Subject: kick-off for the fire-rescue robot

An integrator that equips industrial fire brigades has ordered a full-size walking humanoid robot for one customer's chemical site. It goes in ahead of people, where stairs, doors and handles were built for them, and puts out small fires. We will build two a year.

What it must do:
- Stand 1.7 m tall in its normal posture and weigh 65 kg, ready to work.
- Fit the site's 1,000 mm fire doors with its arms at its sides.
- Climb the site's stairs, which have 150 mm risers.
- While standing, lift 36 kg with one arm. The load hangs on the forearm near the elbow, close to the body. A hand must hold 3 kg.
- Work without any line to the floor. The site's chargers are 72 V. Allow 4.5 kW for the main drive, and a 20-minute mission at an average draw of 1.5 kW.
- Carry the site's extinguisher (100 mm diameter, 370 mm long, 1.9 kg, with a 24 V valve) and aim its horn (440 mm long, 26 mm neck) with an arm.
- Have a stop button on its body that cuts all drives and releases stored energy, while the computer stays on.
- Stand air at 40 °C, and the radiant heat at the distance from which such an extinguisher is used.
- Hang from the integrator's gantry by two snap hooks during commissioning.

Aim for €150,000 a robot in parts and shop hours.

We are a small machine shop. We have no metal printer, and at this volume nobody will pay for moulds or dies. Our plastic printer takes pieces up to 400 mm high.

# The design

**What the joints must hold**

On a 150 mm step, with the other leg straight, the raised leg's knee stands about 0.22 m off the line from hip to ankle. With the whole robot on that leg, the knee needs 65 × 9.81 × 0.22 = 140 N m. Standing on one leg also loads the hip sideways. With the raised leg, some 56 kg hangs about 200 mm inboard of it, which is 56 × 9.81 × 0.2 = 110 N m.

The 36 kg load sits 106 mm past the elbow, so the elbow needs 37 N m plus the forearm's weight. With the arm level the load is 431 mm from the shoulder: 152 N m, plus 24 N m for an arm budgeted at 8 kg and centred 0.3 m out, makes 176 N m.

**Oil for the strong joints, motors for the hands**

A geared electric wrist drive gives 27 N m peak from 0.36 kg. At that ratio a 330 N m joint weighs 4.4 kg, and hips and knees alone would take 18 of the 65 kg. A cylinder of 25 mm bore with a 12 mm rod pulls 21 × π × (25² − 12²) / 4 = 7.9 kN at 21 MPa. So oil drives legs, waist, shoulders and elbows, 22 axes in all. Forearm roll, wrists and fingers need 9 N m or less and stay electric, so no drive hose passes the elbow.

**Cylinders where a link is long, vanes where it is not**

Hips, knees and waist pitch share one 25 mm cylinder. Elbows and ankles share one of 18 mm. Shoulder pitch and arm twist turn 180°, which a single crank cannot do. Hip yaw and hip roll have no long link beside them. These axes, waist yaw and shoulder roll get vane actuators, eleven in two case sizes.

The large one has a vane 36 mm wide in a 54 mm bore on a 25 mm shaft: 21 × 36 × (54² − 25²) / 8000 = 216 N m, or 195 N m after 10% seal friction. The small one gives 122 N m, too little for shoulder roll. A large case there would be 64 mm square instead of 54. Shoulder roll turns only 90°, so a second vane fits in the small case and doubles it to 243 N m.

**Legs that keep their lever**

The hip's cylinder lies in the thigh and pulls on a 45 mm crank: about 350 N m at mid travel, 160 N m with the thigh fully raised. A plain crank at the knee would keep only cos 65° = 42% of its lever at both ends of 130°. A rocker and link keep more than half: about 330 N m at best and 175 N m folded.

Two vane actuators at the ankle would put their mass at the end of the leg. Instead two 18 mm cylinders stand side by side on the shank. Equal strokes pitch the foot, unequal strokes roll it. Pushing together on 48 mm levers they give 2 × 5.3 kN × 0.048 = 510 N m, against 65 × 9.81 × 0.15 = 96 N m with all weight on the toes.

**Bones milled from solid**

Printed titanium limbs could carry oil inside their walls, but we have no metal printer, and buying such prints for two robots a year works against the cost aim. Screwed plates would put a joint beside every bearing seat. Thigh, shank and upper arm are therefore each milled in one piece from 7075 aluminium, as open frames that fit both sides of the robot. The price is hoses along the limbs.

Hips, knees and elbows share one pivot: a hardened 15 mm pin in two needle bearings. Vane shafts are turned from 42CrMo4, and pistons from bronze.

**A chest built as a rack**

7075 does not weld well, so the chest is screwed together: two 6 mm bulkheads, 104 mm apart, with three 10 mm decks between them. All are laser-cut, then drilled and tapped in jigs. The 0.75 kWh battery sits on the floor and the power unit on the shelf. Its pump delivers 11 L/min at 21 MPa, which is 3.85 kW of oil power from a 4.5 kW motor. One cylinder on an 80 mm lever holds the torso up, with 10.3 kN × 0.08 = 825 N m upright.

For the door, the shoulder pitch actuators lie inside the chest and the roll actuators lie fore and aft. The extinguisher is clamped to the back. Its horn is clamped to the right forearm, with a hose down the arm.

**Shells without moulds**

Covers are printed in PETG, mostly with 2.5 mm walls, and painted. The chest shell is 465 mm high, so it is parted 391 mm below its top, and two skirts close the rest.

**Hoses, leads and the stop**

Supply and return run from valve to valve. Two slack loops in front of each upper arm take its ±90° of twist. Seven boards drive the 22 servo valves. The stop button feeds the contactor's coil and a normally open vent valve, so pressing it cuts the drives and dumps the accumulator. The computer's feed bypasses the contactor. Valves, pump, battery, bearings, most seals, electric drives and sensors are bought.

**Assembly and service**

Vane actuators are closed and tested aside. The pelvis comes first, then each leg as a unit on four M6 screws, then waist, torso with its shells, and arms. A leg comes off the same way, after its thigh shells, hoses and leads. Cylinder pins are pressed in, so changing a thigh cylinder is a bench job.

**Check against the brief**

- Height: met, 1,700 mm in the bent-knee stance. Straight legs add up to 30 mm.
- Mass: missed. The budget comes to 65 kg with no margin, and the changes below add to it; as much must be saved elsewhere, and the robot weighed.
- Door: met standing, about 850 mm from the left elbow's lead to the horn's mouth. Sway while walking is to be tested.
- Stairs: met for static strength. The knee has 157 N m even fully folded, after friction, against 140; hip roll has 195 against 110. The gait is to be tested.
- 36 kg: met close to the body, with the feet set under the hips first. In the normal stance, the load on the left arm would bring the centre of gravity to about 10 mm inside the foot's edge. Under its hip, that foot stands 178 − 61 = 117 mm further out, which leaves about 125 mm. The elbow has 67 N m at its ends of travel, the shoulder 195 against 176. With the arm level sideways its joints hold, but the robot would tip. It cannot walk with this load on one arm: standing on the opposite leg would ask about 270 N m of hip roll. So the controller must set the feet out before the lift and, from the foot sensors, refuse any step under this load and any reach that would tip it. This is still to be programmed and tried before release.
- 3 kg in the hand: missed for long holds. With the hand level, only the two fingers under the load carry it: 3 × 9.81 × 0.045 / 2 = 0.66 N m each, against 0.4 rated and 0.9 peak. Self-locking finger gears, and brakes on wrist and forearm roll that close without power, must hold it, also after a stop. Such gears waste over half of the motor's work, so their torque and the room for all this are to be worked out.
- Supply: 72 V and 4.5 kW met. 0.75 kWh lasts 30 minutes at 1.5 kW, so the mission is met at that average; the true average is to be tested.
- Extinguisher and horn: met for fit, as both clamps suit the given diameters. Whether the horn's hose has enough slack over the arm's whole travel is to be tested.
- Stop: met for the drives and the accumulator, missed for holding the robot up afterwards. The joints have no brakes: only the oil behind shut valves holds the hydraulic ones, so the robot sags as it leaks, and a hand may drop its load. Check valves that shut as supply pressure falls must lock each actuator, with reliefs for oil that heats up and hand releases for the pressure they trap. Space for them under the servo valves is still to be found, and leakage past the vanes is to be tested.
- 40 °C air: not shown. Nearly all of the 1.5 kW ends as heat, and only the legs' oil returns through the cooler, which has an 8 W fan. What it sheds at 40 °C, in the suit that radiant heat calls for, is to be worked out, the cooler sized to suit, and both tested.
- Radiant heat: missed. PETG softens at about 80 °C, and there is no heat-proof skin. The open limbs are not sealed against hose water either. A waterproof aluminised suit must cover them and the shells, leave the cooler's air, the cameras, the horn's mouth and the stop button free, and be tested at that distance.
- Gantry: two lifting eyes stand on the top deck, 28 mm wide inside, but their strength is not shown. Rod, threads and deck are to be worked out for slanting slings and a caught fall, then proof-loaded. The size of the snap hooks is to be asked of the integrator.
- Two a year, no moulds or dies, 400 mm printer: met.
- Cost: not costed. Shared actuators, milled limbs and printed shells serve it, but parts and shop hours must be priced against the €150,000 before release.

To the buyer: the model that follows does not have the changes for grip, stop, heat and weight yet. They hold up its release, as do the controller's load limits, the proof of the lifting eyes and the pricing.

design.py (build123d, millimetres) builds the pieces and their assembly, and ends with product, the parts list, where each made piece names the folder of its shop programs. Its other words: bodies: what moves as one, the first standing still; joins: how the copies of a body hold; joints: a tree, each at 0 in the pose drawn; loops: pins that close a linkage; cables: drawn only; order: each copy with the way it comes from, and how far; show: about six seconds of the product at work; yearly: how many are made in a year; spec: the ratings, loads, sizes and flows of such a product; drives: what moves each axis; tools: tool points with their payload; balances: it walks, flies, swims or balances. Part 1 of 5:

FILE: design.py
"""Hydraulic fire-rescue humanoid: 1.7 m, 65 kg, oil at 21 MPa from a power unit in the chest.

Limbs are drawn for the robot's left side (+x), each link about its own joint, straight and upright: x outward, y rearward, z up.
"""

import math
from collections import defaultdict
from contextlib import contextmanager
from dataclasses import dataclass, replace
from functools import cache

from build123d import *


# ---------------------------------------------------------------- skeleton and stance

HEIGHT = 1700
HIP = (178, -20, 780)  # roll and pitch axes cross here
HIP_YAW = (75, -10, 772)  # face of the output flange
WAIST = (0, -40, 875)  # face of the yaw flange
WAIST_RISE = 45  # from there up to the pitch axis
SHOULDER = (256, 0, 1342)  # pitch, roll and twist axes cross here
THIGH, SHANK, ANKLE_HEIGHT = 400, 330, 80
ELBOW = (0, -28, -325)  # from the shoulder
FOREARM_SETBACK = 20  # the forearm's axis lies behind the elbow's, so that the arm folds
WRIST_DROP, KNUCKLE_DROP, PHALANX, FINGERTIP = 280, 80, 45, 50

LEFT, RIGHT = 1, -1
SIDE_NAME = {LEFT: "left", RIGHT: "right"}
ANKLE_X = {LEFT: 61, RIGHT: 76}  # the feet stand close together
ANKLE_Y = {LEFT: -12, RIGHT: 18}
SHOULDER_PITCH, SHOULDER_ROLL = 4, 4  # forward, outward
ELBOW_BEND = {LEFT: 17, RIGHT: 13}
FOREARM_ROLL = {LEFT: 70, RIGHT: 0}
KNUCKLE_BEND, TIP_BEND = -4, 14

# Travel of each axis from the straight pose, in degrees
TRAVEL = {
    "waist yaw": (-45, 45), "waist pitch": (-15, 30),
    "hip yaw": (-30, 30), "hip roll": (-25, 25), "hip pitch": (-20, 100), "knee": (0, 130), "ankle pitch": (-15, 45), "ankle roll": (-20, 20),
    "shoulder pitch": (-45, 135), "shoulder roll": (0, 90), "arm twist": (-90, 90), "elbow": (0, 120), "forearm roll": (-90, 90), "wrist": (-45, 45),
    "knuckle": (-30, 30), "fingertip": (0, 60),
}
PRESSURE = 21  # MPa
OVERRUN = 1  # the cylinders' axes meet their stops so far past their travel
FOREARM_TORQUE, WRIST_TORQUE, FINGER_TORQUE = (9, 23), (9, 27), (0.4, 0.9)  # of the electric actuators, rated and peak, in N m

# ---------------------------------------------------------------- screws and fits

# Cap screws are grade 12.9. They, the rods' threads and the bearing nuts get thread locker, and the flange faces retaining compound; threads in plastic stay dry.
PITCH = {2: 0.4, 2.5: 0.45, 3: 0.5, 4: 0.7, 5: 0.8, 6: 1, 8: 1.25, 10: 1.5}
CLEAR = {2: 2.4, 2.5: 2.9, 3: 3.4, 4: 4.5, 5: 5.5, 6: 6.6, 8: 9}  # ISO 273, medium
HEAD = {2: 3.8, 2.5: 4.5, 3: 5.5, 4: 7, 5: 8.5, 6: 10}  # ISO 4762
TAPPER_PILOT = 2.3  # for thread-forming screws of 2.9 in the printed pieces
LEAD = 0.4  # lead-in chamfer of seats, spigots and pins
PLAY = 0.05  # taken off every spigot
TIGHT, SNUG = 0.03, 0.02  # interference of pins and outer rings in aluminium; that of fits in steel, and of small dowels
PLUG_SWELL = 0.08  # an expansion plug grows so much when it is set
SQUEEZE = 0.5  # of a seal's lip on its shaft or rod
GROMMET = 4  # the hole for an encoder's lead

# ---------------------------------------------------------------- servo valve and its ports

VALVE = (22, 16, 54)  # across, high, long
VALVE_PORT, VALVE_SCREW, OIL_WAY = 6.5, 21, 3  # four ports on a square, two M4 screws in line
PAD_WIDTH, PORT_THREAD, PORT_DEPTH = 28, 8, 6.5  # supply and return ports are M8 x 1, in the pad's flanks
BANJO_HEIGHT, BANJO_RISE, BANJO_REACH = 9.4, 3.5, 11


@dataclass(frozen=True)
class Vane:
    """A vane actuator about z: mounting face at z = 0, output flange above it, valve toward +y."""

    name: str
    shaft: int
    tail: int
    bore: int
    width: int
    half: int  # of the square case
    bolt: int  # the four corner screws lie this far from both middle planes
    m: int
    front: tuple  # taper roller bearings, ISO 355: name, outside, width
    back: tuple
    flange: int
    circle: int
    flange_m: int
    blades: int = 1

    front_seat = property(lambda v: v.front[1] - TIGHT)
    back_seat = property(lambda v: v.back[1] - TIGHT)
    pilot = property(lambda v: v.flange + 4)
    floor = property(lambda v: -COVER - SPIGOT - v.width)
    end = property(lambda v: v.floor - VANE_WALL - SEAL - v.back[2] + CONE_PROUD)
    pad = property(lambda v: v.half + 13)
    cap = property(lambda v: v.back[1] + 11)
    cap_circle = property(lambda v: v.back[1] + 6)
    torque = property(lambda v: v.blades * PRESSURE * v.width * (v.bore**2 - v.shaft**2) / 8000)  # N m


COVER, SPIGOT, VANE_WALL, SEAL, CONE_PROUD = 19, 2, 3, 3, 2
MOUNT, RIB, FLANGE_BACK, FLANGE_FACE = 9, 13, 3, 11  # a link's mounting plate, the height of its ribs, and the flange that stands out of it
CENTRE_PILOT, CENTRE_PILOT_HEIGHT, DOWEL, DOWEL_SEAT = 16, 3, 4, 6.5
VANE_THICK, VANE_ROOT, VANE_PLAY, ABUTMENT, VANE_VALVE_Z = 6, 8.5, 0.05, 8, -44
VANE_GROOVE, VANE_SEAL = (2.2, 2), (1.5, 2.5)  # wide and deep, thick and high: squeezed by 18%
CORD, CORD_GROOVE, CORD_ROOM = 3.5, 4.8, 3  # the abutment's seal, squeezed by 14% between its groove and the shaft
CAP_HEIGHT, CAP_FLOOR, NUT_HEIGHT = 11, 1.5, 4
LARGE = Vane("Large", 25, 20, 54, 36, 32, 25, 6, ("32005", 47, 15), ("32004", 42, 15), 50, 38, 6)  # waist, hips, shoulder pitch
SMALL = Vane("Small", 20, 15, 42, 34, 27, 21, 5, ("32004", 42, 15), ("30202", 35, 12), 42, 32, 5)  # arm twist
TWIN = replace(SMALL, blades=2)  # shoulder roll: two vanes give twice the torque over a quarter turn
TWIN_CLOCK = 45  # its vanes stand so far from the abutments when the arm hangs


@dataclass(frozen=True)
class Ram:
    """A double-acting cylinder along z: the rod leaves downward at z = 0, the valve lies toward +y."""

    name: str
    bore: int
    rod: int
    rod_m: int
    room: int  # the piston's travel from wall to cap
    piston: int  # its length, and that of the rod's threads
    thread: tuple  # of the cap: diameter, pitch, length
    plug: int  # how deep the cap reaches into the barrel
    gallery: int
    back: int  # from the axis to the face opposite the valve
    stand_out: int  # of the rod's shoulder, fully drawn in

    length = property(lambda r: END_WALL + r.room + r.piston + r.plug)
    core = property(lambda r: (r.thread[0] - r.thread[1], r.thread[2] + r.thread[1]))  # the thread's core hole: diameter, depth
    pad = property(lambda r: r.bore // 2 + 12)
    rod_length = property(lambda r: END_WALL + r.room + r.stand_out)
    push = property(lambda r: PRESSURE * math.pi * r.bore**2 / 4)  # N
    pull = property(lambda r: PRESSURE * math.pi * (r.bore**2 - r.rod**2) / 4)


END_WALL, ROD_SEAL, WIPER = 14, 5, 3
RING_LEAD, RING_LEAD_ROUND = 20, 1  # a bore's lead-in for the cap's O-ring, ISO 3601-2: degrees, and the radius of its edge
PLUG_LENGTH = {3: 3.6, 5: 5.5, 6: 6.5, 8: 8.5}
SWING = Ram("Swing", 25, 12, 10, 84, 12, (28, 1.5, 11), 19, 6, 17, 1)  # hip pitch, knee and waist pitch: an eye at each end
SLIDE = Ram("Slide", 18, 8, 6, 68, 10, (20, 1, 8), 15, 5, 16, 7)  # elbow and ankle: bolted down, with a crosshead on a rail
EYE_WIDTH, EYE_RADIUS, EYE_PIN, HEAD_EYE, ROD_EYE = 14, 12, 10, 20, 28
EYE_SLOT = EYE_WIDTH / 2 + 0.2
ELBOW_RAM_END, ANKLE_RAM_END = -188, -190  # the barrel's rod end, below shoulder and knee
SLIDE_SCREWS, SLIDE_DOWEL = [(x, z) for x in (-10, 10) for z in (10, 40)], (0, 9)  # the dowel takes the thrust
RAIL = (12, 8, 100)  # MGN12, tapped from below
RAIL_FACE, RAIL_SCREWS = -21, [-13.5 - 25 * k for k in range(4)]  # in the barrel's frame
CARRIAGE_TOP, CROSSHEAD_FOOT, CARRIAGE_HOLES = -8, 5, [(x, z) for x in (-10, 10) for z in (-3.5, -18.5)]  # MGN12C
ELBOW_PIN, ANKLE_PIN, PIN_DROP = 3, 5, -32  # a crosshead's pin from the rod's shoulder: set forward, so that thrust and side force balance on the carriage
PUSH_ROD, LINK_PIN, LUG, BALL_WIDTH = 64, 8, 10, 12

# ---------------------------------------------------------------- pivots: a pin pressed into the inner link runs in two needle bearings of the fork

PIVOT_PIN, NEEDLE, NEEDLE_WIDTH = 15, 21, 12  # HK1512
NEEDLE_SEAT = NEEDLE - 0.04  # a drawn cup wants a tighter seat in aluminium
HUB, HUB_RADIUS, FORK_IN, FORK_OUT = 23, 15, 24, 38  # half widths
STUB_SEAT, PIVOT_CAP, PIVOT_CAP_HEIGHT, MAGNET = 11, 26, 6, (10, 4)

# ---------------------------------------------------------------- legs

HIP_CRANK, HIP_CRANK_ANGLE = 45, 55  # behind the plumb line
HIP_RAM_EYE = (24, -217)  # y and z on the thigh
STOP_COLLAR = (-3.8, 1.7)  # its faces, from the rod's inner shoulder
HIP_FOOT, HIP_PLATE, ROLL_FLANGE = 44, 52, 62  # faces behind the hip's centre
HIP_SCREWS = [(x, z) for x in (-18, 18) for z in (-25, 25)]
KNEE_RAM_EYE = (-26, -THIGH + 268)
KNEE_CRANK, KNEE_CRANK_ANGLE, KNEE_LINK, ROCKER, ROCKER_PIVOT = 39, 45, 62, 70, (16, -THIGH + 47)
KNEE_STOP = 28  # the stop pin lies so far below the knee
KNEE_LINK_HALF, KNEE_NOSE, KNEE_GUARD_SCREWS = 13.5, -52, [(x, -58) for x in (-15, 15)]
THIGH_PLATE = 31  # outer faces of the two side plates
THIGH_FRONT_SCREWS, THIGH_BACK_SCREWS = [(-35, -176), (-33, -268)], [(34, -174), (33, -252)]
ANKLE_RAM = (25, -22)  # x and y of the two cylinders on the shank
ANKLE_HUB, ANKLE_LEVER, ANKLE_SPREAD, ANKLE_STUD_DROP, ROD_CROSS_RISE = 15, 48, 25, 24, 17
SHANK_WEB, SHANK_RIB, SHANK_HALF = 6, 26, 40  # rear faces of web and ribs
SHIN_SCREWS, CALF_SCREWS = [(2.5, -96), (2.5, -228)], [(x, z) for x in (-37, 37) for z in (-112, -216)]
FOOT = (105, -150, 70)  # width, toe and heel from the ankle
SOLE, FOOT_PLATE, FORCE_SENSOR, ANKLE_FLOOR = 6, 13, 33, 41  # top faces above the floor
SENSOR_SCREWS = [(x, y) for x in (-21, 21) for y in (-12, 12)]
FOOT_SCREWS = [(x, y) for x in (-44, 44) for y in (-132, -22, 48)]

# ---------------------------------------------------------------- pelvis, waist and chest frame

PELVIS_TOP = HIP_YAW[2] + FLANGE_FACE
BRIDGE_HALF, BRIDGE_FRONT, BRIDGE_BACK = 34, (-117, -105), (-3, 22)
BRIDGE_SCREWS = [(x, y) for x in (-26, 26) for y in (-111, 10)]
PELVIS_GALLERIES = [(x, 7) for x in (-12, 12)]
PELVIS_PORTS = [(x, z) for x in (-12, 12) for z in (806, 828, 850)]  # supply on the right, return on the left; M12 x 1.5
PELVIS_HALF, PELVIS_COVER_SCREWS = 107, (-134, -112)
WAIST_HUB, WAIST_BASE, WAIST_LEVER, WAIST_ROD_PIN, WAIST_RAM_PIN = 77, 12, 80, 934, 1154
BULKHEAD, BULKHEAD_THICK, DECK = 52, 6, 10  # the bulkheads stand this far before and behind the middle; three decks lie between them
FLOOR_Z, SHELF_Z, TOP_Z = 1000, 1145, 1385
FLOOR_HALF, SHELF_HALF, TOP_HALF = 108, 178, 166
DECK_SCREWS = [(x, z + DECK / 2) for z, xs in ((FLOOR_Z, (-74, 74)), (SHELF_Z, (-105, 105)), (TOP_Z, (-140, 140))) for x in xs]
MOUNT_SCREWS = [(x, SHOULDER[2] + z) for x in (-164, 164) for z in (-20, 20)]
TRUSS_SCREWS = [(x, WAIST[1]) for x in (-90, -8, 8, 90)]
BRACKET_SCREWS = [(x, z + DECK / 2) for x in (-22, 22) for z in (FLOOR_Z, SHELF_Z)]
BATTERY, BATTERY_SCREWS = (196, 94, 122), [(x, y) for x in (-60, 60) for y in (-10, 35)]
MANIFOLD, PUMP_Z, PUMP_SCREWS = (44, 90, 104), 56, [(y, z) for y in (-20, 20) for z in (36, 76)]
MANIFOLD_SCREWS = [(x, y) for x in (-14, 14) for y in (-12, 12)]
LONG_SPACER, BOTTLE_SPACER = 100, 60
CAMERA_Z, CAMERA_HOLES = 1293, 45
COOLER_Z, COOLER_SCREWS = 1213, [(x, z) for x in (-72, 72) for z in (-33, 33)]
BOTTLE, BOTTLE_Y, BOTTLE_CLAMPS, CLAMP_SCREWS = 100, 190, (1160, 1345), 62
LIFTING_EYE = (134, -30, 36)  # x, y, distance of the legs
NECK_Y, NECK_SCREWS, COLLAR_SCREW = -30, 30, (92, -124)
SHELF_SCREWS, FLOOR_SCREWS = (-43, 5), (-24, 22)  # y of the shells' screws in the decks' ends
BOARD, BOARD_HOLES, BOARD_CASE, BOARD_CASE_SCREW = (46, 80), (19.5, 36.5), (52, 102, 14), 46.5

# ---------------------------------------------------------------- arms

PITCH_FLANGE, ROLL_FACE, TWIST_FLANGE = -48, 46, -35.5  # x, y and z of the three flanges from the shoulder's centre
EAR = (17, 35)
RING, RING_SCREWS = 84, [(x, y) for x in (-32.5, 32.5) for y in (-15, 15)]
ARM_IN, ARM_OUT, ARM_FRONT, ARM_BACK, ARM_WEB = 29, 36, -48, 24, -17
ELBOW_RAM_Y, ELBOW_CRANK, ELBOW_CRANK_ANGLE = -44, 36, 30
ARM_BOARD = (-4, -146)  # y and z of the board case
FORK_BASE, MOTOR_TOP, MOTOR, MOTOR_LENGTH = -42, -50, 92, 42
MOTOR_SCREWS = [(x, FOREARM_SETBACK + y) for x in (-18, 18) for y in (-31, 31)]
OUTPUT_CIRCLE, TUBE, TUBE_BORE, TUBE_TOP, TUBE_END, TUBE_PLUG = 28, 56, 52, -96, -236, 18
WRIST_MOTOR, WRIST_BACK, WRIST_FACE, WRIST_CIRCLE = 56, -24, 25, 38
PALM_TOP, PALM_BASE = -52, -58
FINGERS = {"index": (20, -16, 180), "middle": (-20, -16, 0), "thumb": (0, 18, 0)}  # x, y, turn about z
SERVO, SERVO_SCREWS, LINK_PLATE = (14, 12, 24), (4, 14), 3
HORN_OFFSET, HORN_SPLAY, HORN_CLAMP_Z, HORN_NECK, HORN_MOUTH, HORN_LENGTH = 54, 10, -176, 26, 100, 440

# ---------------------------------------------------------------- shells

WALL = 2.5
CHEST_WIDEST, CHEST_SEAM, SKIRT_TOP, ARMHOLE = -70, -30, 1059, 57
# z, half width, front, back, half width of the breastplate, height of its ridge
CHEST = [(985, 124, -186, 88, 98, 0), (1020, 143, -196, 104, 98, 0), (1085, 172, -210, 122, 96, 0), (1160, 196, -219, 128, 94, 0), (1240, 206, -217, 128, 96, 0),
         (1300, 207, -204, 127, 102, 0.1), (1340, 207, -189, 125, 112, 0.5), (1372, 204, -172, 118, 119, 0.85), (1400, 179, -154, 104, 125, 1), (1424, 152, -137, 84, 128, 1), (1450, 137, -114, 62, 130, 1)]
# z, half width, front, back
HEAD_ROWS = [(1474, 42, -98, 10), (1482, 55, -108, 28), (1500, 65, -115, 48), (1540, 72, -120, 66), (1577, 74, -120, 72), (1644, 73, -114, 72), (1668, 66, -101, 62), (1688, 48, -76, 46), (HEIGHT, 20, -40, 14)]
NECK_ROWS = [(TOP_Z + DECK, 66, -88, 32), (1445, 65, -87, 31), (1460, 58, -82, 24), (1474, 52, -76, 16)]
PELVIS_ROWS = [(660, 118, -222), (750, 121, -225), (772, 117, -210), (890, 104, -191)]  # z, half width of the front, its middle
PELVIS_CAMBER, PELVIS_CHIN, PELVIS_BROW = 26, (678, 62, 716), (856, 874)  # chin: underside, its half width, top of its chamfers; brow: front and back
HEAD_SEAM, BAND, PELVIS_RIM = -68, (1577, 1644), -100
# z, front face from and to, flanks from and to, y of the flanks' front edges, back
THIGH_ROWS = [(50, 4, 30, -6, 42, -64, 20), (40, -10, 42, -21, 56, -60, 30), (18, -16, 54, -27, 68, -58, 40), (-108, -19, 66, -31, 84, -62, 76), (-148, -48, 72, -73, 90, -60, 84), (-292, -43, 74, -68, 88, -54, 66), (-346, -38, 46, -58, 58, -50, 50), (-372, -30, 32, -40, 40, -56, 40)]
INNER_FLANK = 50  # toward the back
THIGH_CROWN = [(60, -76), (20, -90), (-60, -99), (-150, -98), (-260, -89), (-330, -80), (-385, -70)]  # z and y down the front
SHIN_ROWS = [(-48, -26, 32, -48, 65, -46, 40), (-110, -31, 33, -50, 63, -48, 40), (-175, -32, 32, -48, 57, -48, 40), (-266, -27, 22, -45, 46, -40, 40)]
SHIN_CROWN = [(-40, -68), (-120, -69), (-190, -66), (-275, -54)]
GAUNTLET_ROWS = [(-264, 45, -40, 40), (-240, 44, -40, 40), (-215, 41, -38, 38), (-198, 37, -35, 35), (-190, 32, -31, 31)]
HAND_ROWS = [(-82, 41, -35, 35), (-55, 43, -36, 36), (-25, 44, -36, 36), (0, 42, -35, 35)]


# ---------------------------------------------------------------- sketches and features

WAYS = {"+X": (1, 0, 0), "-X": (-1, 0, 0), "+Y": (0, 1, 0), "-Y": (0, -1, 0), "+Z": (0, 0, 1), "-Z": (0, 0, -1)}
BOTH = (-1, 1)
CUT, KEEP = Mode.SUBTRACT, Mode.INTERSECT


def at(origin=(0, 0, 0), z="+Z", y=None):
    """A frame with its z axis, and its y axis if that matters, along named ways."""
    z_dir = Vector(WAYS[z])
    y_dir = Vector(WAYS[y or ("+Y" if z[1] == "Z" else "+Z")])
    return Plane(origin, y_dir.cross(z_dir), z_dir).location


def sided(place, side):
    """A place on the left, or its mirror image on the right."""
    if side == LEFT:
        return place
    p = Plane(place)
    return Plane((-p.origin.X, p.origin.Y, p.origin.Z), (p.x_dir.X, -p.x_dir.Y, -p.x_dir.Z), (-p.z_dir.X, p.z_dir.Y, p.z_dir.Z)).location


def facing(sign, axis):
    return "+-"[sign < 0] + axis


def polar(radius, degrees):
    return radius * math.cos(math.radians(degrees)), radius * math.sin(math.radians(degrees))


def spun(p, degrees):
    """A point of a sketch turned about its origin."""
    return polar(math.hypot(*p), math.degrees(math.atan2(p[1], p[0])) + degrees)


def ring_of(count, circle, start=0):
    return [polar(circle / 2, start + k * 360 / count) for k in range(count)]


def square_of(u, v=None):
    return [(a * u, b * (v or u)) for a in BOTH for b in BOTH]


def closed(arcs):
    """The face inside arcs (start, middle, end) and the straight lines between them."""
    edges = []
    for (a, middle, b), (following, _, _) in zip(arcs, arcs[1:] + arcs[:1]):
        if (b - a).length > 1e-6:
            edges.append(Edge.make_three_point_arc(a, middle, b))
        if (following - b).length > 1e-6:
            edges.append(Edge.make_line(b, following))
    return Face(Wire(edges))


def outline(corners, radius=0):
    """A polygon with rounded corners; a third number gives a corner a radius of its own."""
    points, arcs = [Vector(c[0], c[1]) for c in corners], []
    for k, p in enumerate(points):
        r = corners[k][2] if len(corners[k]) > 2 else radius
        a, b = (points[k - 1] - p).normalized(), (points[(k + 1) % len(points)] - p).normalized()
        half = math.acos(a.dot(b)) / 2
        arcs.append((p + a * (r / math.tan(half)), p + (a + b).normalized() * (r / math.sin(half) - r), p + b * (r / math.tan(half))))
    return closed(arcs)


def belt(*circles):
    """The outline that runs anticlockwise round circles (u, v, radius); it passes inside those with a negative radius."""
    normals = []
    for (u, v, r), (u2, v2, r2) in zip(circles, circles[1:] + circles[:1]):
        normals.append(math.atan2(v2 - v, u2 - u) - math.acos((r - r2) / math.hypot(u2 - u, v2 - v)))
    arcs = []
    for k, (u, v, r) in enumerate(circles):
        a = normals[k - 1]
        turn = (normals[k] - a) % math.tau if r >= 0 else -((a - normals[k]) % math.tau)
        arcs.append(tuple(Vector(u + r * math.cos(a + turn * t), v + r * math.sin(a + turn * t)) for t in (0, 0.5, 1)))
    return closed(arcs)


def box(u0, u1, v0, v1, radius=0):
    u0, u1, v0, v1 = *sorted((u0, u1)), *sorted((v0, v1))
    return outline([(u0, v0), (u1, v0), (u1, v1), (u0, v1)], radius)


def disc(d, u=0, v=0):
    return Face(Wire.make_circle(d / 2, Plane((u, v, 0))))


def mirrored(half):
    """The corners of a symmetric outline from those of its right half."""
    return half + [(-c[0], *c[1:]) for c in reversed(half) if c[0]]


def flipped(corners, sign):
    return [(sign * c[0], *c[1:]) for c in corners]


def pad(axis, faces, a, b, mode=Mode.ADD):
    """Extrudes sketches along an axis from a to b. They are drawn in (y, z) for X, (x, z) for Y and (x, y) for Z."""
    a, b = sorted((a, b))
    plane = {"X": Plane.YZ.offset(a), "Y": Plane.XZ.offset(-b), "Z": Plane.XY.offset(a)}[axis]
    extrude([plane * f for f in (faces if isinstance(faces, list) else [faces])], b - a, dir=plane.z_dir, mode=mode)


def pocket(axis, faces, a, b):
    pad(axis, faces, a, b, CUT)


def lathe(profile, places=(Location(),), mode=Mode.ADD):
    """Revolves a profile of (diameter, z) about z, once at each place."""
    section = Face(Wire.make_polygon([(d / 2, 0, z) for d, z in profile]))
    with BuildPart(mode=Mode.PRIVATE) as tool:
        revolve(section, Axis.Z)
    add([tool.part.solid().moved(place) for place in places], mode=mode)


def spots(way, level, points):
    """Frames on the face at that level which looks that way; points as for pad."""
    k = "XYZ".index(way[1])
    return [at((*p[:k], level, *p[k:]), way) for p in points]


def drill(places, d, depth, lead=0, sink=None):
    """Holes into the faces at places, with a lead-in chamfer or a counterbore (diameter, depth)."""
    mouth = [(sink[0], 0), (sink[0], -sink[1]), (d, -sink[1])] if sink else [(d + 2 * lead, 0), (d, -lead)] if lead else [(d, 0)]
    lathe([(0, 0), *mouth, (d, -depth), (0, -depth)], places, CUT)


def clear(places, m, depth, sunk=0):
    """Clearance holes for cap screws, their heads sunk so deep."""
    drill(places, CLEAR[m], depth, sink=(HEAD[m] + 1, sunk) if sunk else None)


def tap(places, m, depth, pitch=None, core=None):
    """Blind threads, with their core hole drilled on for the tap's lead."""
    pitch = pitch or PITCH[m]
    core = core or depth + round(2 * pitch + 0.5)
    lathe([(0, 0), (m, 0), (m, -depth), (m - pitch, -depth), (m - pitch, -core), (0, -core)], places, CUT)


def tap_through(places, m, depth):
    drill(places, m, depth)


def around(frame, level, points, flip=False):
    """Frames at points (x, y) of another frame, looking along its z or against it."""
    return [frame * at((x, y, level), "-Z" if flip else "+Z") for x, y in points]


def valve_pad(top, z):
    """The face that a servo valve sits on, looking toward +y: screw holes, supply and return ways and their two ports."""
    tap(spots("+Y", top, [(0, z + s * VALVE_SCREW) for s in BOTH]), 4, 6)
    drill(spots("+Y", top, [(-s * VALVE_PORT, z + s * VALVE_PORT) for s in BOTH]), OIL_WAY, 6)
    tap(port_places(top, z), PORT_THREAD, PORT_DEPTH, 1, 10)


def port_places(top, z):
    """Supply port, then return port."""
    return [at((s * PAD_WIDTH / 2, top - 6, z - s * VALVE_PORT), facing(s, "X")) for s in BOTH]


def vane_mount(frame, v, lead=LEAD):
    """Pilot bore and four sunk screws in the plate that carries a vane actuator."""
    drill([frame * at(z="-Z")], v.pilot, MOUNT, lead)
    clear(around(frame, MOUNT, square_of(v.bolt)), v.m, MOUNT, v.m + 0.2)


def cover_room(v, u=0, w=0):
    """The pocket between the ribs that stand round a vane actuator's cover."""
    return box(u - v.half - 0.5, u + v.half + 0.5, w - v.half - 0.5, w + v.half + 0.5, 7.4)


def flange_seat(frame, v, thick):
    """Pilot, dowel hole and six sunk screws in the link that a vane actuator turns."""
    drill(around(frame, FLANGE_FACE, [(0, 0)], True), CENTRE_PILOT, thick, LEAD)
    drill(around(frame, FLANGE_FACE, [(0, v.circle / 2)], True), DOWEL + 0.1, 6)
    clear(around(frame, FLANGE_FACE + thick, ring_of(6, v.circle)), v.flange_m, thick, thick - flange_grip(v))


def flange_grip(v):
    return v.flange_m - 2


def needle_seats(axis, point, inner=FORK_IN, seat=NEEDLE_SEAT):
    """The two bearing seats of a fork."""
    for s in BOTH:
        drill(spots(facing(s, axis), s * (inner + FORK_OUT - FORK_IN), [point]), seat, FORK_OUT - FORK_IN, LEAD)


def pin_hole(half, point, d, axis="X"):
    """A reamed hole right through, with a lead-in on the side that its pin comes from."""
    drill(spots("+" + axis, half, [point]), d, 2 * half, LEAD)


def opposite(piece):
    """The other hand of a piece."""
    with BuildPart() as p:
        add(mirror(piece, Plane.YZ, mode=Mode.PRIVATE))
    return p.part


# ---------------------------------------------------------------- lofted skins


def even(rows, count):
    """Rows at even steps, on curves that pass through the given ones and never overshoot them."""
    steps = [math.hypot(b[0] - a[0], max(abs(v - u) for u, v in zip(a[1:], b[1:]))) for a, b in zip(rows, rows[1:])]
    rates = [[(v - u) / h for u, v in zip(a, b)] for a, b, h in zip(rows, rows[1:], steps)]
    slopes = [rates[0], *([2 * p * q / (p + q) if p * q > 0 else 0 for p, q in zip(a, b)] for a, b in zip(rates, rates[1:])), rates[-1]]
    out = []
    for i in range(count):
        s, k = i * sum(steps) / (count - 1), 0
        while k < len(steps) - 1 and s > steps[k]:
            s, k = s - steps[k], k + 1
        t, h = s / steps[k], steps[k]
        out.append([(1 + 2 * t) * (1 - t) ** 2 * a + t * (1 - t) ** 2 * h * p + t * t * (3 - 2 * t) * b + t * t * (t - 1) * h * q for a, b, p, q in zip(rows[k], rows[k + 1], slopes[k], slopes[k + 1])])
    return out


def inset(rows, wall, ends):
    """Rows (z, half width, front, back, ...) moved inward by wall; ends moves the lowest and the highest along z."""
    out = []
    for k, row in enumerate(rows):
        a, b = rows[max(k - 1, 0)], rows[min(k + 1, len(rows) - 1)]
        by = [wall * min(math.hypot(1, (b[i] - a[i]) / (b[0] - a[0])), 2.5) for i in (1, 2, 3)]
        z = row[0] + ends[0] * (k == 0) - ends[1] * (k == len(rows) - 1)
        out.append((z, row[1] - by[0], row[2] + by[1], row[3] - by[2], *row[4:]))
    return out


def curves(z, *halves):
    """A closed wire at height z from the Bezier curves of its right half, front to back."""
    right = [[Vector(x, y, z) for x, y in c] for c in halves]
    left = [[Vector(-p.X, p.Y, z) for p in reversed(c)] for c in reversed(right)]
    return Wire([Edge.make_bezier(*c) for c in right + left])


@cache
def pebble(rows, full, wall=0, ends=(0, 0), count=14, widest=None):
    """A smooth body through rows (z, half width, front, back); full is 0.55 for an ellipse and nears 1 for a box."""
    wires = []
    for z, half, front, back in even(inset(rows, wall, ends), count):
        y = (front + back) / 2 if widest is None else widest
        wires.append(curves(z, [(0, front), (full * half, front), (half, y + full * (front - y)), (half, y)], [(half, y), (half, y + full * (back - y)), (full * half, back), (0, back)]))
    return Solid.make_loft(wires)


@cache
def chest_body(wall=0, ends=(0, 0)):
    """The chest: a cambered breastplate whose edges rise to ridges toward the collar, full cheeks and a plain back."""
    wires = []
    for z, half, front, back, plate, ridge in even(inset(CHEST, wall, ends), 20):
        plate, edge, y = plate - wall * ridge * 1.2, front + 9, CHEST_WIDEST
        wide, deep = half - plate, y - edge
        wires.append(curves(z, [(0, front), (plate / 2, front), (plate, edge)],
                            [(plate, edge), (plate + (0.55 - 0.35 * ridge) * wide, edge + (0.1 + 0.5 * ridge) * deep), (half, y - (0.6 - 0.15 * ridge) * deep), (half, y)],
                            [(half, y), (half, y + 0.84 * (back - y)), (0.84 * half, back), (0, back)]))
    return Solid.make_loft(wires)


@cache
def leg_body(rows, crown, wall=0, top=0):
    """A leg's armour: flat flanks and bevels through rows, under a front face that is crowned along and across."""
    wires = []
    for k, (z, face0, face1, side0, side1, shoulder, back) in enumerate(rows):
        a, b = rows[max(k - 1, 0)], rows[min(k + 1, len(rows) - 1)]
        in0, in1 = (wall * max(math.hypot(1, (p[i] - q[i]) / (p[0] - q[0])) for p, q in ((a, rows[k]), (rows[k], b)) if p is not q) for i in (3, 4))
        front = next(y0 + (y1 - y0) * (z - z0) / (z1 - z0) for (z0, y0), (z1, y1) in zip(crown, crown[1:]) if z1 <= z)
        calf = max(side0, -INNER_FLANK)
        z += -top * (k == 0) - bool(wall) * (k == len(rows) - 1)
        corners = [(face0 + 0.2 * (face0 - side0) + in0 * 1.2, front + 0.2 * (front - shoulder)), (face1 + 0.2 * (face1 - side1) - in1 * 1.2, front + 0.2 * (front - shoulder)), (side1 - in1, shoulder + wall / 2),
                   (side1 - in1, back - 24 - wall / 2), (side1 - 20 - in1 / 2, back - wall), (calf + 18 + in0 / 2, back - wall), (calf + in0, back - 24 - wall / 2), (side0 + in0, shoulder + wall / 2)]
        wires.append(Wire.make_polygon([(x, y, z) for x, y in corners]))
    behind = []
    for z, y in even(crown, 8):
        arc = Edge.make_three_point_arc((-110, y + wall + 12, z), (10, y + wall, z), (130, y + wall + 12, z))
        behind.append(Wire([arc, *Wire.make_polygon([(130, y + wall + 12, z), (130, 120, z), (-110, 120, z), (-110, y + wall + 12, z)], close=False).edges()]))
    return Solid.make_loft(wires, ruled=True).intersect(Solid.make_loft(behind)).solids()[0]


def posts(places, d, length, mode=CUT):
    """Bosses that stand on places; taken out of a shell's room, they grow to its wall."""
    lathe([(0, 0), (d, 0), (d, length), (0, length)], places, mode)


def post_holes(places, m, length, floor=4):
    """The screw holes of such bosses, counterbored from outside down to a floor."""
    drill([place * Pos(0, 0, length) for place in places], CLEAR[m], length + 1, sink=(HEAD[m] + 1.5, length - floor))


# ---------------------------------------------------------------- vane actuators


def cord_places(v):
    """Middles of the grooves in the abutments' tips."""
    return [(0, s * (v.shaft / 2 + CORD_ROOM - CORD_GROOVE / 2)) for s in (1, -1)[:v.blades]]


def vane_case(v):
    """Chamber with its abutment, rear seal and bearing seat, and the valve's pad."""
    r, root = v.bore / 2, 4.5
    with BuildPart() as p:
        pad("Z", outline(mirrored([(v.half, -v.half, 7), (v.half, v.half, 7), (PAD_WIDTH / 2, v.half, 0), (PAD_WIDTH / 2, v.pad, 1)])), v.end, -COVER)
        drill([at((0, 0, -COVER))], v.bore + 8, SPIGOT, LEAD)
        lathe([(v.bore + 2, -COVER), (v.bore + 6, -COVER), (v.bore + 6, -COVER - SPIGOT - 1.2), (v.bore + 2, -COVER - SPIGOT - 1.2)], mode=CUT)  # O-ring groove
        u = ABUTMENT / 2 + root
        w = math.sqrt((r - root) ** 2 - u**2)
        tangent = math.degrees(math.atan2(w, u))
        fillet_arc = lambda s: (Vector(s * ABUTMENT / 2, w), Vector(s * u, w) + Vector(s * polar(root, 90 + tangent / 2)[0], polar(root, 90 + tangent / 2)[1]), Vector(s * polar(r, tangent)[0], polar(r, tangent)[1]))
        corner = lambda s: (Vector(s * ABUTMENT / 2, 0),) * 3
        if v.blades == 1:
            pocket("Z", closed([corner(-1), fillet_arc(-1), (fillet_arc(-1)[2], Vector(0, -r), fillet_arc(1)[2]), fillet_arc(1)[::-1], corner(1)]), v.floor, -COVER)
        else:
            lower = lambda s: tuple(Vector(c.X, -c.Y) for c in fillet_arc(s))
            pocket("Z", [closed([fillet_arc(s), (fillet_arc(s)[2], Vector(s * r, 0), lower(s)[2]), lower(s)[::-1]]) for s in BOTH], v.floor, -COVER)
        pocket("Z", [disc(v.shaft + 0.15), *(disc(CORD_GROOVE, *c) for c in cord_places(v))], v.floor, -COVER)
        drill([at((0, 0, v.end), "-Z")], v.back_seat, v.back[2] - CONE_PROUD, LEAD)
        drill([at((0, 0, v.floor))], v.tail + 0.2, SEAL + VANE_WALL, sink=(v.tail + 5, SEAL))
        clear(spots("+Z", -COVER, square_of(v.bolt)), v.m, -COVER - v.end)
        tap(spots("-Z", v.end, ring_of(4, v.cap_circle, 45)), 2.5, 6)
        valve_pad(v.pad, VANE_VALVE_Z)
        drill(spots("+Y", v.pad, [(s * VALVE_PORT, VANE_VALVE_Z + s * VALVE_PORT) for s in BOTH]), OIL_WAY, v.pad - r + 4)  # to each side of the abutment
    return p.part


def vane_cover(v):
    with BuildPart() as p:
        pad("Z", box(-v.half, v.half, -v.half, v.half, 7), -COVER, 0)
        pad("Z", disc(v.pilot - PLAY), 0, SPIGOT)
        pad("Z", disc(v.bore + 8 - PLAY), -COVER - SPIGOT, -COVER)
        drill([at((0, 0, SPIGOT))], v.front_seat, v.front[2], LEAD)
        drill([at((0, 0, -COVER - SPIGOT), "-Z")], v.shaft + 0.2, COVER, sink=(v.shaft + 5, SEAL))  # the seal lies flush with the chamber, and the wall backs it
        tap_through(spots("+Z", 0, square_of(v.bolt)), v.m, COVER)
    return p.part


def shaft_profile(v):
    """From the tail, with its thread for the bearing nut, to the pilot on the flange."""
    tip, top = v.end - CAP_HEIGHT, FLANGE_FACE + CENTRE_PILOT_HEIGHT
    tail, shaft, shoulder = v.tail + SNUG, v.shaft + SNUG, v.floor + VANE_PLAY
    return [(v.tail - 1.6, tip), (v.tail, tip + 0.8), (v.tail, v.end), (tail, v.end + 1), (tail, shoulder), (shaft - 2 * LEAD, shoulder), (shaft, shoulder + LEAD), (shaft, SPIGOT), (v.shaft + 6, SPIGOT), (v.shaft + 6, FLANGE_BACK),
            (v.flange, FLANGE_BACK), (v.flange, FLANGE_FACE), (CENTRE_PILOT - PLAY, FLANGE_FACE), (CENTRE_PILOT - PLAY, top - LEAD), (CENTRE_PILOT - PLAY - 2 * LEAD, top)]


def vane_shaft(v, ground=True):
    """The dowel's seat is ground into its hole after hardening."""
    profile = shaft_profile(v)
    with BuildPart() as p:
        lathe([(0, profile[0][1]), *profile, (0, profile[-1][1])])
        pocket("Y", box(-VANE_THICK / 2, VANE_THICK / 2, v.floor, v.floor + v.width, 1.6), -v.shaft, VANE_ROOT - v.shaft / 2 if v.blades == 1 else v.shaft)
        tap_through(spots("+Z", FLANGE_FACE, ring_of(6, v.circle)), v.flange_m, FLANGE_FACE - FLANGE_BACK)
        drill(spots("+Z", FLANGE_FACE, [(0, v.circle / 2)]), DOWEL - 0.2, FLANGE_FACE - FLANGE_BACK, sink=(DOWEL - SNUG, DOWEL_SEAT) if ground else None)
    return p.part


def vane_face(v, inside=0):
    """A vane from its flank, from the tip to the root or the other tip, or so far inside its edges."""
    tip = v.bore / 2 - VANE_PLAY
    return box(inside - tip, (VANE_ROOT - v.shaft / 2 if v.blades == 1 else tip) - inside, v.floor + VANE_PLAY + inside, v.floor + v.width - VANE_PLAY - inside)


def vane(v):
    """The blade that stands in the shaft's slot and sweeps the chamber, with a groove all round for its seal."""
    half, low, high = VANE_THICK / 2 - 0.04, v.floor + VANE_PLAY, v.floor + v.width - VANE_PLAY
    with BuildPart() as p:
        pad("X", vane_face(v), -half, half)
        pad("Y", outline(mirrored([(half - 1, low), (half, low + 1), (half, high - 1), (half - 1, high)])), -v.bore, v.bore, KEEP)
        pad("Z", disc(v.bore - 2 * VANE_PLAY), low, high, KEEP)
        pocket("X", vane_face(v, -1) - vane_face(v, VANE_GROOVE[1]), -VANE_GROOVE[0] / 2, VANE_GROOVE[0] / 2)
    return p.part


def vane_seal(v):
    with BuildPart() as p:
        pad("X", vane_face(v, VANE_GROOVE[1] - VANE_SEAL[1]) - vane_face(v, VANE_GROOVE[1]), -VANE_SEAL[0] / 2, VANE_SEAL[0] / 2)
    return p.part


def make_twin_vane():
    """One blade right through the shaft; two holes and four grooves join the opposite chambers."""
    half, middle = VANE_THICK / 2, TWIN.floor + TWIN.width / 2
    with BuildPart() as p:
        add(vane(TWIN))
        for level in BOTH:
            for s in BOTH:
                pocket("X", belt((0, middle + 8 * level, 2.5), (s * level * (TWIN.shaft / 2 + 1), middle + 8 * level, 2.5)), s * half, s * (half - 1.2))
            drill(spots("+X", half, [(0, middle + 8 * level)]), OIL_WAY, VANE_THICK)
    return p.part


def cap_profile(v):
    """Outside and inside of the blue cap, from its seat on the case (z = 0) to its face."""
    spigot, room = v.back_seat - PLAY, v.back[1] - 5
    return [(spigot, -1.2), (spigot, 0), (v.cap, 0), (v.cap, CAP_HEIGHT - 0.5), (v.cap - 1, CAP_HEIGHT)], [(v.tail + 1, CAP_HEIGHT), (v.tail + 1, CAP_HEIGHT - CAP_FLOOR), (room, CAP_HEIGHT - CAP_FLOOR), (room, -1.2)]


def vane_cap(v):
    with BuildPart() as p:
        lathe(sum(cap_profile(v), []))
        clear(spots("+Z", CAP_HEIGHT, ring_of(4, v.cap_circle, 45)), 2.5, CAP_HEIGHT)
        drill(spots("+Y", v.cap / 2, [(0, CAP_HEIGHT - 4)]), GROMMET, 9)
    return p.part


def make_large_vane_case():
    return vane_case(LARGE)


def make_small_vane_case():
    return vane_case(SMALL)


def make_twin_vane_case():
    return vane_case(TWIN)


def make_large_vane_cover():
    return vane_cover(LARGE)


def make_small_vane_cover():
    return vane_cover(SMALL)


def make_large_vane_shaft():
    return vane_shaft(LARGE)


def make_small_vane_shaft():
    return vane_shaft(SMALL)


def make_twin_vane_shaft():
    return vane_shaft(TWIN)


def make_large_vane():
    return vane(LARGE)


def make_small_vane():
    return vane(SMALL)


def make_large_vane_seal():
    return vane_seal(LARGE)


def make_small_vane_seal():
    return vane_seal(SMALL)


def make_twin_vane_seal():
    return vane_seal(TWIN)


def make_large_vane_cap():
    return vane_cap(LARGE)


def make_small_vane_cap():
    return vane_cap(SMALL)


# ---------------------------------------------------------------- cylinders


def cross_ways(r):
    """x and z of the two holes that join the galleries to the ends of the bore."""
    return [(-VALVE_PORT, END_WALL + 2), (VALVE_PORT, r.length - r.plug - 2)]


def ring_lead(r):
    """Radius and z of both ends of the cone that leads from the thread's core into the bore."""
    core, depth = r.core
    return (core / 2, r.length - depth), (r.bore / 2, r.length - depth - (core - r.bore) / 2 / math.tan(math.radians(RING_LEAD)))


def barrel(r, lead_in=True):
    """Bore, rod guide and valve pad in one; a gallery runs from the valve to each end, and its mouths are plugged."""
    half, middle = PAD_WIDTH / 2, r.length / 2
    thread, pitch, threaded = r.thread
    with BuildPart() as p:
        if r is SWING:
            pad("Z", belt((0, 0, r.back), (half + 10.2, 12.5, -10.2), (half, r.pad, 0), (-half, r.pad, 0), (-half - 10.2, 12.5, -10.2)), 0, r.length)
        else:
            pad("Z", box(-half, half, -r.back, r.pad, 1.5), 0, r.length)
            tap(spots("-Y", -r.back, SLIDE_SCREWS), 4, 6)
            drill(spots("-Y", -r.back, [SLIDE_DOWEL]), 5.8, 6.6, sink=(6 - SNUG, 6))
        drill([at((0, 0, r.length))], r.rod + 6, r.length - END_WALL + ROD_SEAL)
        drill([at((0, 0, r.length))], r.bore - 0.25, r.length - END_WALL, sink=(r.bore, r.length - END_WALL - 0.6))  # the reamer's run-out
        tap([at((0, 0, r.length))], thread, threaded - 1, pitch, r.core[1])
        if lead_in:
            mouth, throat = ring_lead(r)
            revolve(Plane.XZ * outline([(0, mouth[1]), mouth, (*throat, RING_LEAD_ROUND), (throat[0], r.length - r.plug), (0, r.length - r.plug)]), Axis.Z, mode=CUT)
        drill([at(z="-Z")], r.rod + 0.03, END_WALL - ROD_SEAL, sink=(r.rod + 6, WIPER))
        valve_pad(r.pad, middle)
        for s in BOTH:
            drill(spots(facing(s, "Z"), middle + s * middle, [(s * VALVE_PORT, r.pad - 6)]), r.gallery, middle - VALVE_PORT + 1)
            drill(spots("+Y", r.pad, [(s * VALVE_PORT, middle + s * VALVE_PORT)]), OIL_WAY, 6)
        drill(spots("+Y", r.pad, cross_ways(r)), OIL_WAY, r.pad - r.bore / 2 + 6)
    return p.part


def plug_profile(r):
    """A barrel cap from its nose up to its shoulder at z = 0: pilot with an O-ring groove, thread, relief."""
    thread, pitch, threaded = r.thread
    pilot, groove = r.bore - PLAY, r.bore - 2.4
    return [(pilot - 2 * LEAD, -r.plug), (pilot, LEAD - r.plug), (pilot, 1.5 - r.plug), (groove, 1.5 - r.plug), (groove, 3.5 - r.plug), (pilot, 3.5 - r.plug), (pilot, 1.5 - threaded),
            (thread - 1.6, 1.5 - threaded), (thread, 2.3 - threaded), (thread, -2), (thread - 2 * pitch, -2), (thread - 2 * pitch, 0)]


def eye_cap_profile():
    return plug_profile(SWING) + [(2 * SWING.back - 1, 0), (2 * SWING.back - 1, HEAD_EYE + EYE_RADIUS)]


def make_eye_cap():
    profile = eye_cap_profile()
    with BuildPart() as p:
        lathe([(0, -SWING.plug), *profile, (0, profile[-1][1])])
        pad("X", belt((0, HEAD_EYE, EYE_RADIUS), (-EYE_RADIUS - 6.5, 10.5, -6.5), (-20, -30, 0), (20, -30, 0), (EYE_RADIUS + 6.5, 10.5, -6.5)), -20, 20, KEEP)
        for s in BOTH:
            pocket("X", box(-20, 20, 4, 40), s * EYE_WIDTH / 2, s * 20)
        pin_hole(EYE_WIDTH / 2, (0, HEAD_EYE), EYE_PIN + 2)
    return p.part


def red_cap_profile():
    return plug_profile(SLIDE) + [(24, 0), (24, 4.5), (23, 5)]


def make_red_cap():
    with BuildPart() as p:
        lathe([(0, -SLIDE.plug), *red_cap_profile(), (0, 5)])
        drill(spots("+Z", 5, ring_of(2, 14)), 3, 4)  # for a pin spanner
    return p.part


def rod_profile(r):
    """From the lower thread, past the shoulder at z = 0, to the piston's thread; each thread has its relief."""
    m, relief = r.rod_m, r.rod_m - 1.3 * PITCH[r.rod_m]
    end = [(m - 2, -r.piston), (m, 1 - r.piston), (m, -2), (relief, -2), (relief, 0), (r.rod - 1, 0), (r.rod, 0.5)]
    return end + [(d, r.rod_length - z) for d, z in reversed(end)]


def rod(r):
    profile = rod_profile(r)
    with BuildPart() as p:
        lathe([(0, profile[0][1]), *profile, (0, profile[-1][1])])
    return p.part


def piston_profile(r):
    d, groove, middle = r.bore - 0.06, r.bore - 5, r.piston / 2
    return [(d - 4 * LEAD, 0), (d, 2 * LEAD), (d, middle - 1.2), (groove, middle - 1.2), (groove, middle + 1.2), (d, middle + 1.2), (d, r.piston - LEAD), (d - 2 * LEAD, r.piston)]


def piston(r):
    with BuildPart() as p:
        lathe([(r.rod_m, 0), *piston_profile(r), (r.rod_m, r.piston)])
    return p.part


def make_swing_barrel():
    return barrel(SWING)


def make_slide_barrel():
    return barrel(SLIDE)


def make_swing_rod():
    return rod(SWING)


def make_slide_rod():
    return rod(SLIDE)


def make_swing_piston():
    return piston(SWING)


def make_slide_piston():
    return piston(SLIDE)


def stop_collar_profile():
    low, high = STOP_COLLAR
    return [(22, low), (22, high)], [(SWING.rod_m + 0.2, high), (SWING.rod_m + 0.2, 0), (SWING.rod + 0.2, 0), (SWING.rod + 0.2, low)]


def make_stop_collar():
    """Clamped under the hip's piston, it ends the stroke both ways where the thigh's travel ends"""
    with BuildPart() as p:
        lathe(sum(stop_collar_profile(), []))
    return p.part


def make_rod_eye():
    half = EYE_WIDTH / 2
    with BuildPart() as p:
        pad("X", belt((0, -ROD_EYE, EYE_RADIUS), (half + 6, -11, -5), (half, -1, 1), (-half, -1, 1), (-half - 6, -11, -5)), -half, half)
        pin_hole(half, (0, -ROD_EYE), EYE_PIN + 2)
        tap([at()], SWING.rod_m, SWING.piston + 2.5)
    return p.part


def crosshead(half, y):
    """Joins a rod, whose shoulder is at z = 0, to the rail's carriage; its nose is that wide to each side, round a pin so far forward."""
    with BuildPart() as p:
        pad("Y", box(-13.5, 13.5, -22, 0), CARRIAGE_TOP, CARRIAGE_TOP + CROSSHEAD_FOOT)
        pad("X", outline([(CARRIAGE_TOP, 0), (CARRIAGE_TOP, -22), (y + 7.5, -22), (y + 7.5, -10), (7, 0)]), -6, 6)
        pad("X", belt((y, PIN_DROP, 7.5), (y + 7.5, -22, 0), (-4.5, -22, 0)), -half, half)
        clear(spots("+Y", CARRIAGE_TOP + CROSSHEAD_FOOT, CARRIAGE_HOLES), 3, CROSSHEAD_FOOT)
        tap([at()], SLIDE.rod_m, SLIDE.piston + 1.5)
    return p.part


def make_elbow_crosshead():
    with BuildPart() as p:
        add(crosshead(LUG / 2, ELBOW_PIN))
        pin_hole(LUG / 2, (ELBOW_PIN, PIN_DROP), LINK_PIN + 2)
    return p.part


def make_ankle_crosshead():
    y, z = ANKLE_PIN, PIN_DROP
    with BuildPart() as p:
        add(crosshead(11, y))
        pad("Y", box(-11, 11, -23, -22), CARRIAGE_TOP + 2, y + 7.5)
        pad("Y", box(-7, 7, -22, -14), CARRIAGE_TOP, y + 7.5)
        pocket("Y", outline(mirrored([(BALL_WIDTH / 2 + 0.05, -45, 0), (BALL_WIDTH / 2 + 0.05, z + 11.5, 4)])), -20, 20)
        pin_hole(11, (y, z), LINK_PIN - TIGHT)
    return p.part


def make_push_rod():
    """A fork at the origin, and an eye for a spherical bearing GE8 one length up."""
    with BuildPart() as p:
        pad("X", belt((0, 0, 7.5), (11.5, 22, -6), (11.5, PUSH_ROD - 17, -6), (0, PUSH_ROD, 11), (-11.5, PUSH_ROD - 17, -6), (-11.5, 22, -6)), -11, 11)
        pad("Y", outline(mirrored([(11, -10, 0), (11, 15, 5), (2.5, 23, 5), (2.5, PUSH_ROD + 12, 0)])), -12, 12, KEEP)
        pocket("Y", outline(mirrored([(LUG / 2 + 0.1, -10, 0), (LUG / 2 + 0.1, 12, 3.5)])), -12, 12)
        pin_hole(11, (0, 0), LINK_PIN - TIGHT)
        pin_hole(2.5, (0, PUSH_ROD), 16 - SNUG)
    return p.part


# ---------------------------------------------------------------- pivots


def pin_profile(length):
    return [(PIVOT_PIN - 1.6, -length), (PIVOT_PIN, 0.8 - length), (PIVOT_PIN, -LEAD), (PIVOT_PIN - 2 * LEAD, 0)]


def pivot_pin(length):
    """The end at z = 0 holds the encoder's magnet, and behind it a thread for a puller."""
    with BuildPart() as p:
        lathe([(0, -length), *pin_profile(length), (0, 0)])
        drill([at()], MAGNET[0] + 0.2, MAGNET[1])
        tap([at((0, 0, -MAGNET[1]))], 4, 6)
    return p.part

PIN_LENGTH, STUB_LENGTH = 2 * (FORK_IN + NEEDLE_WIDTH), STUB_SEAT + FORK_IN - HUB + NEEDLE_WIDTH


def make_pivot_pin():
    return pivot_pin(PIN_LENGTH)


def make_pivot_stub():
    return pivot_pin(STUB_LENGTH)


def pivot_cap_profile():
    seat = NEEDLE_SEAT + 2 * TIGHT
    return [(seat - 2 * LEAD, -1.8), (seat, LEAD - 1.8), (seat, 0), (PIVOT_CAP, 0), (PIVOT_CAP, PIVOT_CAP_HEIGHT - 1), (PIVOT_CAP - 2, PIVOT_CAP_HEIGHT)], [(GROMMET, PIVOT_CAP_HEIGHT), (GROMMET, 2), (17.1, 2), (17.1, -1.8)]


def make_pivot_cap():
    """Pressed into the bearing's seat; it holds the encoder, whose lead leaves through the middle."""
    with BuildPart() as p:
        lathe(sum(pivot_cap_profile(), []))
    return p.part


# ---------------------------------------------------------------- pelvis and waist

YAW_UNIT = at((0, 0, FLANGE_FACE), "-Z", "-Y")  # a hip's yaw actuator, from its flange
WAIST_UNIT = at((0, 0, -FLANGE_FACE), "+Z", "-Y")
ROLL_UNIT = at((0, ROLL_FLANGE + FLANGE_FACE, 0), "-Y", "-X")  # from the hip's centre
HIP_FROM_YAW = tuple(h - y for h, y in zip(HIP, HIP_YAW))


PELVIS_BOARDS = [at((s * 52, -146, PELVIS_TOP), "+Z", "-X") for s in BOTH]


def board_case_screws(frame):
    return around(frame, 0, [(0, s * BOARD_CASE_SCREW) for s in BOTH])


def make_pelvis_plate():
    """Carries both hip yaw actuators between ribs, the bridge and two valve boards"""
    x, y, _ = HIP_YAW
    rear = [(50, -56, 9), (PELVIS_HALF, y - LARGE.half - 2, 7), (PELVIS_HALF, y + LARGE.half + 7, 5), (50, y + LARGE.half + 10, 20)]
    with BuildPart() as p:
        pad("Z", outline(mirrored([(PELVIS_HALF - 12, -174, 8), (PELVIS_HALF, -152, 8), (PELVIS_HALF, -104, 4), (50, -96, 9), *rear])), PELVIS_TOP - MOUNT, PELVIS_TOP + RIB)
        pocket("Z", [cover_room(LARGE, s * x, y) for s in BOTH] + [box(-BRIDGE_HALF - 2, BRIDGE_HALF + 2, -200, BRIDGE_BACK[1] + 2, 6.2), box(-120, 120, -200, -98)], PELVIS_TOP, HEIGHT)
        pocket("Z", [box(s * 50, s * 120, -200, y + LARGE.half + 0.5) for s in BOTH], PELVIS_TOP, HEIGHT)
        pocket("Z", box(-32, 32, WAIST[1] - 32, WAIST[1] + 32, 7), 0, HEIGHT)
        pocket("Z", [box(s * 52 - 36, s * 52 + 36, -163, -122, 8) for s in BOTH], 0, HEIGHT)
        for s in BOTH:
            vane_mount(Pos(s * x, y, HIP_YAW[2]) * YAW_UNIT, LARGE)
            tap(spots(facing(s, "X"), s * PELVIS_HALF, [(v, PELVIS_TOP - MOUNT / 2) for v in PELVIS_COVER_SCREWS]), 4, 8)
        clear(spots("-Z", PELVIS_TOP - MOUNT, BRIDGE_SCREWS), 6, MOUNT)
        tap_through([place for frame in PELVIS_BOARDS for place in board_case_screws(frame)], 3, MOUNT)
    return p.part


def make_pelvis_bridge():
    """Carries the waist's actuator; its rear leg is the manifold that shares supply and return between the legs"""
    under = WAIST[2] - FLANGE_FACE
    with BuildPart() as p:
        pad("X", outline([(BRIDGE_FRONT[0], PELVIS_TOP), (BRIDGE_FRONT[1], PELVIS_TOP), (BRIDGE_FRONT[1], under, 4.5), (BRIDGE_BACK[0], under, 4.5), (BRIDGE_BACK[0], PELVIS_TOP),
                          (BRIDGE_BACK[1], PELVIS_TOP), (BRIDGE_BACK[1], under + MOUNT, 6), (BRIDGE_FRONT[0], under + MOUNT, 12)]), -BRIDGE_HALF, BRIDGE_HALF)
        vane_mount(Pos(WAIST) * WAIST_UNIT, LARGE)
        tap(spots("-Z", PELVIS_TOP, BRIDGE_SCREWS), 6, 13)
        tap(spots("+Y", BRIDGE_BACK[1], PELVIS_PORTS), 12, 9, 1.5, 18)
        drill(spots("-Z", PELVIS_TOP, PELVIS_GALLERIES), 8, 70)
    return p.part


def make_waist_yoke():
    """Turns on the waist's actuator, and carries the torso's pitch bearings."""
    out = WAIST_HUB + 1 + FORK_OUT - FORK_IN
    with BuildPart() as p:
        pad("Z", outline(mirrored([(30, -WAIST_LEVER - 12, 6), (30, -32, 8.5), (46, -22, 8.5), (out, -22, 0), (out, 22, 0), (40, 22, 12), (20, 30, 12)])), 0, WAIST_BASE)
        for s in BOTH:
            pad("X", belt((0, WAIST_RISE, HUB_RADIUS + 1), (-22, WAIST_BASE, 0), (22, WAIST_BASE, 0)), s * (WAIST_HUB + 1), s * out)
        pocket("X", outline([(-11, WAIST_BASE + 3), (11, WAIST_BASE + 3), (0, WAIST_RISE - 15)], 3.5), -out, out)
        needle_seats("X", (0, WAIST_RISE), WAIST_HUB + 1, NEEDLE - TIGHT)  # reamed in line; a cap shuts each bearing in
        flange_seat(WAIST_UNIT, LARGE, WAIST_BASE)
        clear(spots("-Z", 0, [(s * 22, -WAIST_LEVER) for s in BOTH]), 6, WAIST_BASE, 6.5)
    return p.part


def make_waist_lug():
    """The A-frame that the waist's cylinder pushes on; its pin is at the origin."""
    foot = WAIST[2] + WAIST_BASE - WAIST_ROD_PIN
    with BuildPart() as p:
        pad("Y", outline(mirrored([(30, foot, 0), (28, foot + 16, 6), (15, -12, 8), (15, 14, 0)])), -11, 11)
        pad("X", belt((0, 0, 11), (-11, foot, 0), (11, foot, 0)), -40, 40, KEEP)
        pocket("Y", outline(mirrored([(EYE_SLOT, 15, 0), (EYE_SLOT, -15, 4)])), -12, 12)
        pocket("Y", outline(mirrored([(16, foot + 5), (9, -21)]), 3.5), -12, 12)
        pin_hole(15, (0, 0), EYE_PIN - TIGHT)
        tap(spots("-Z", foot, [(s * 22, 0) for s in BOTH]), 6, 12)
    return p.part
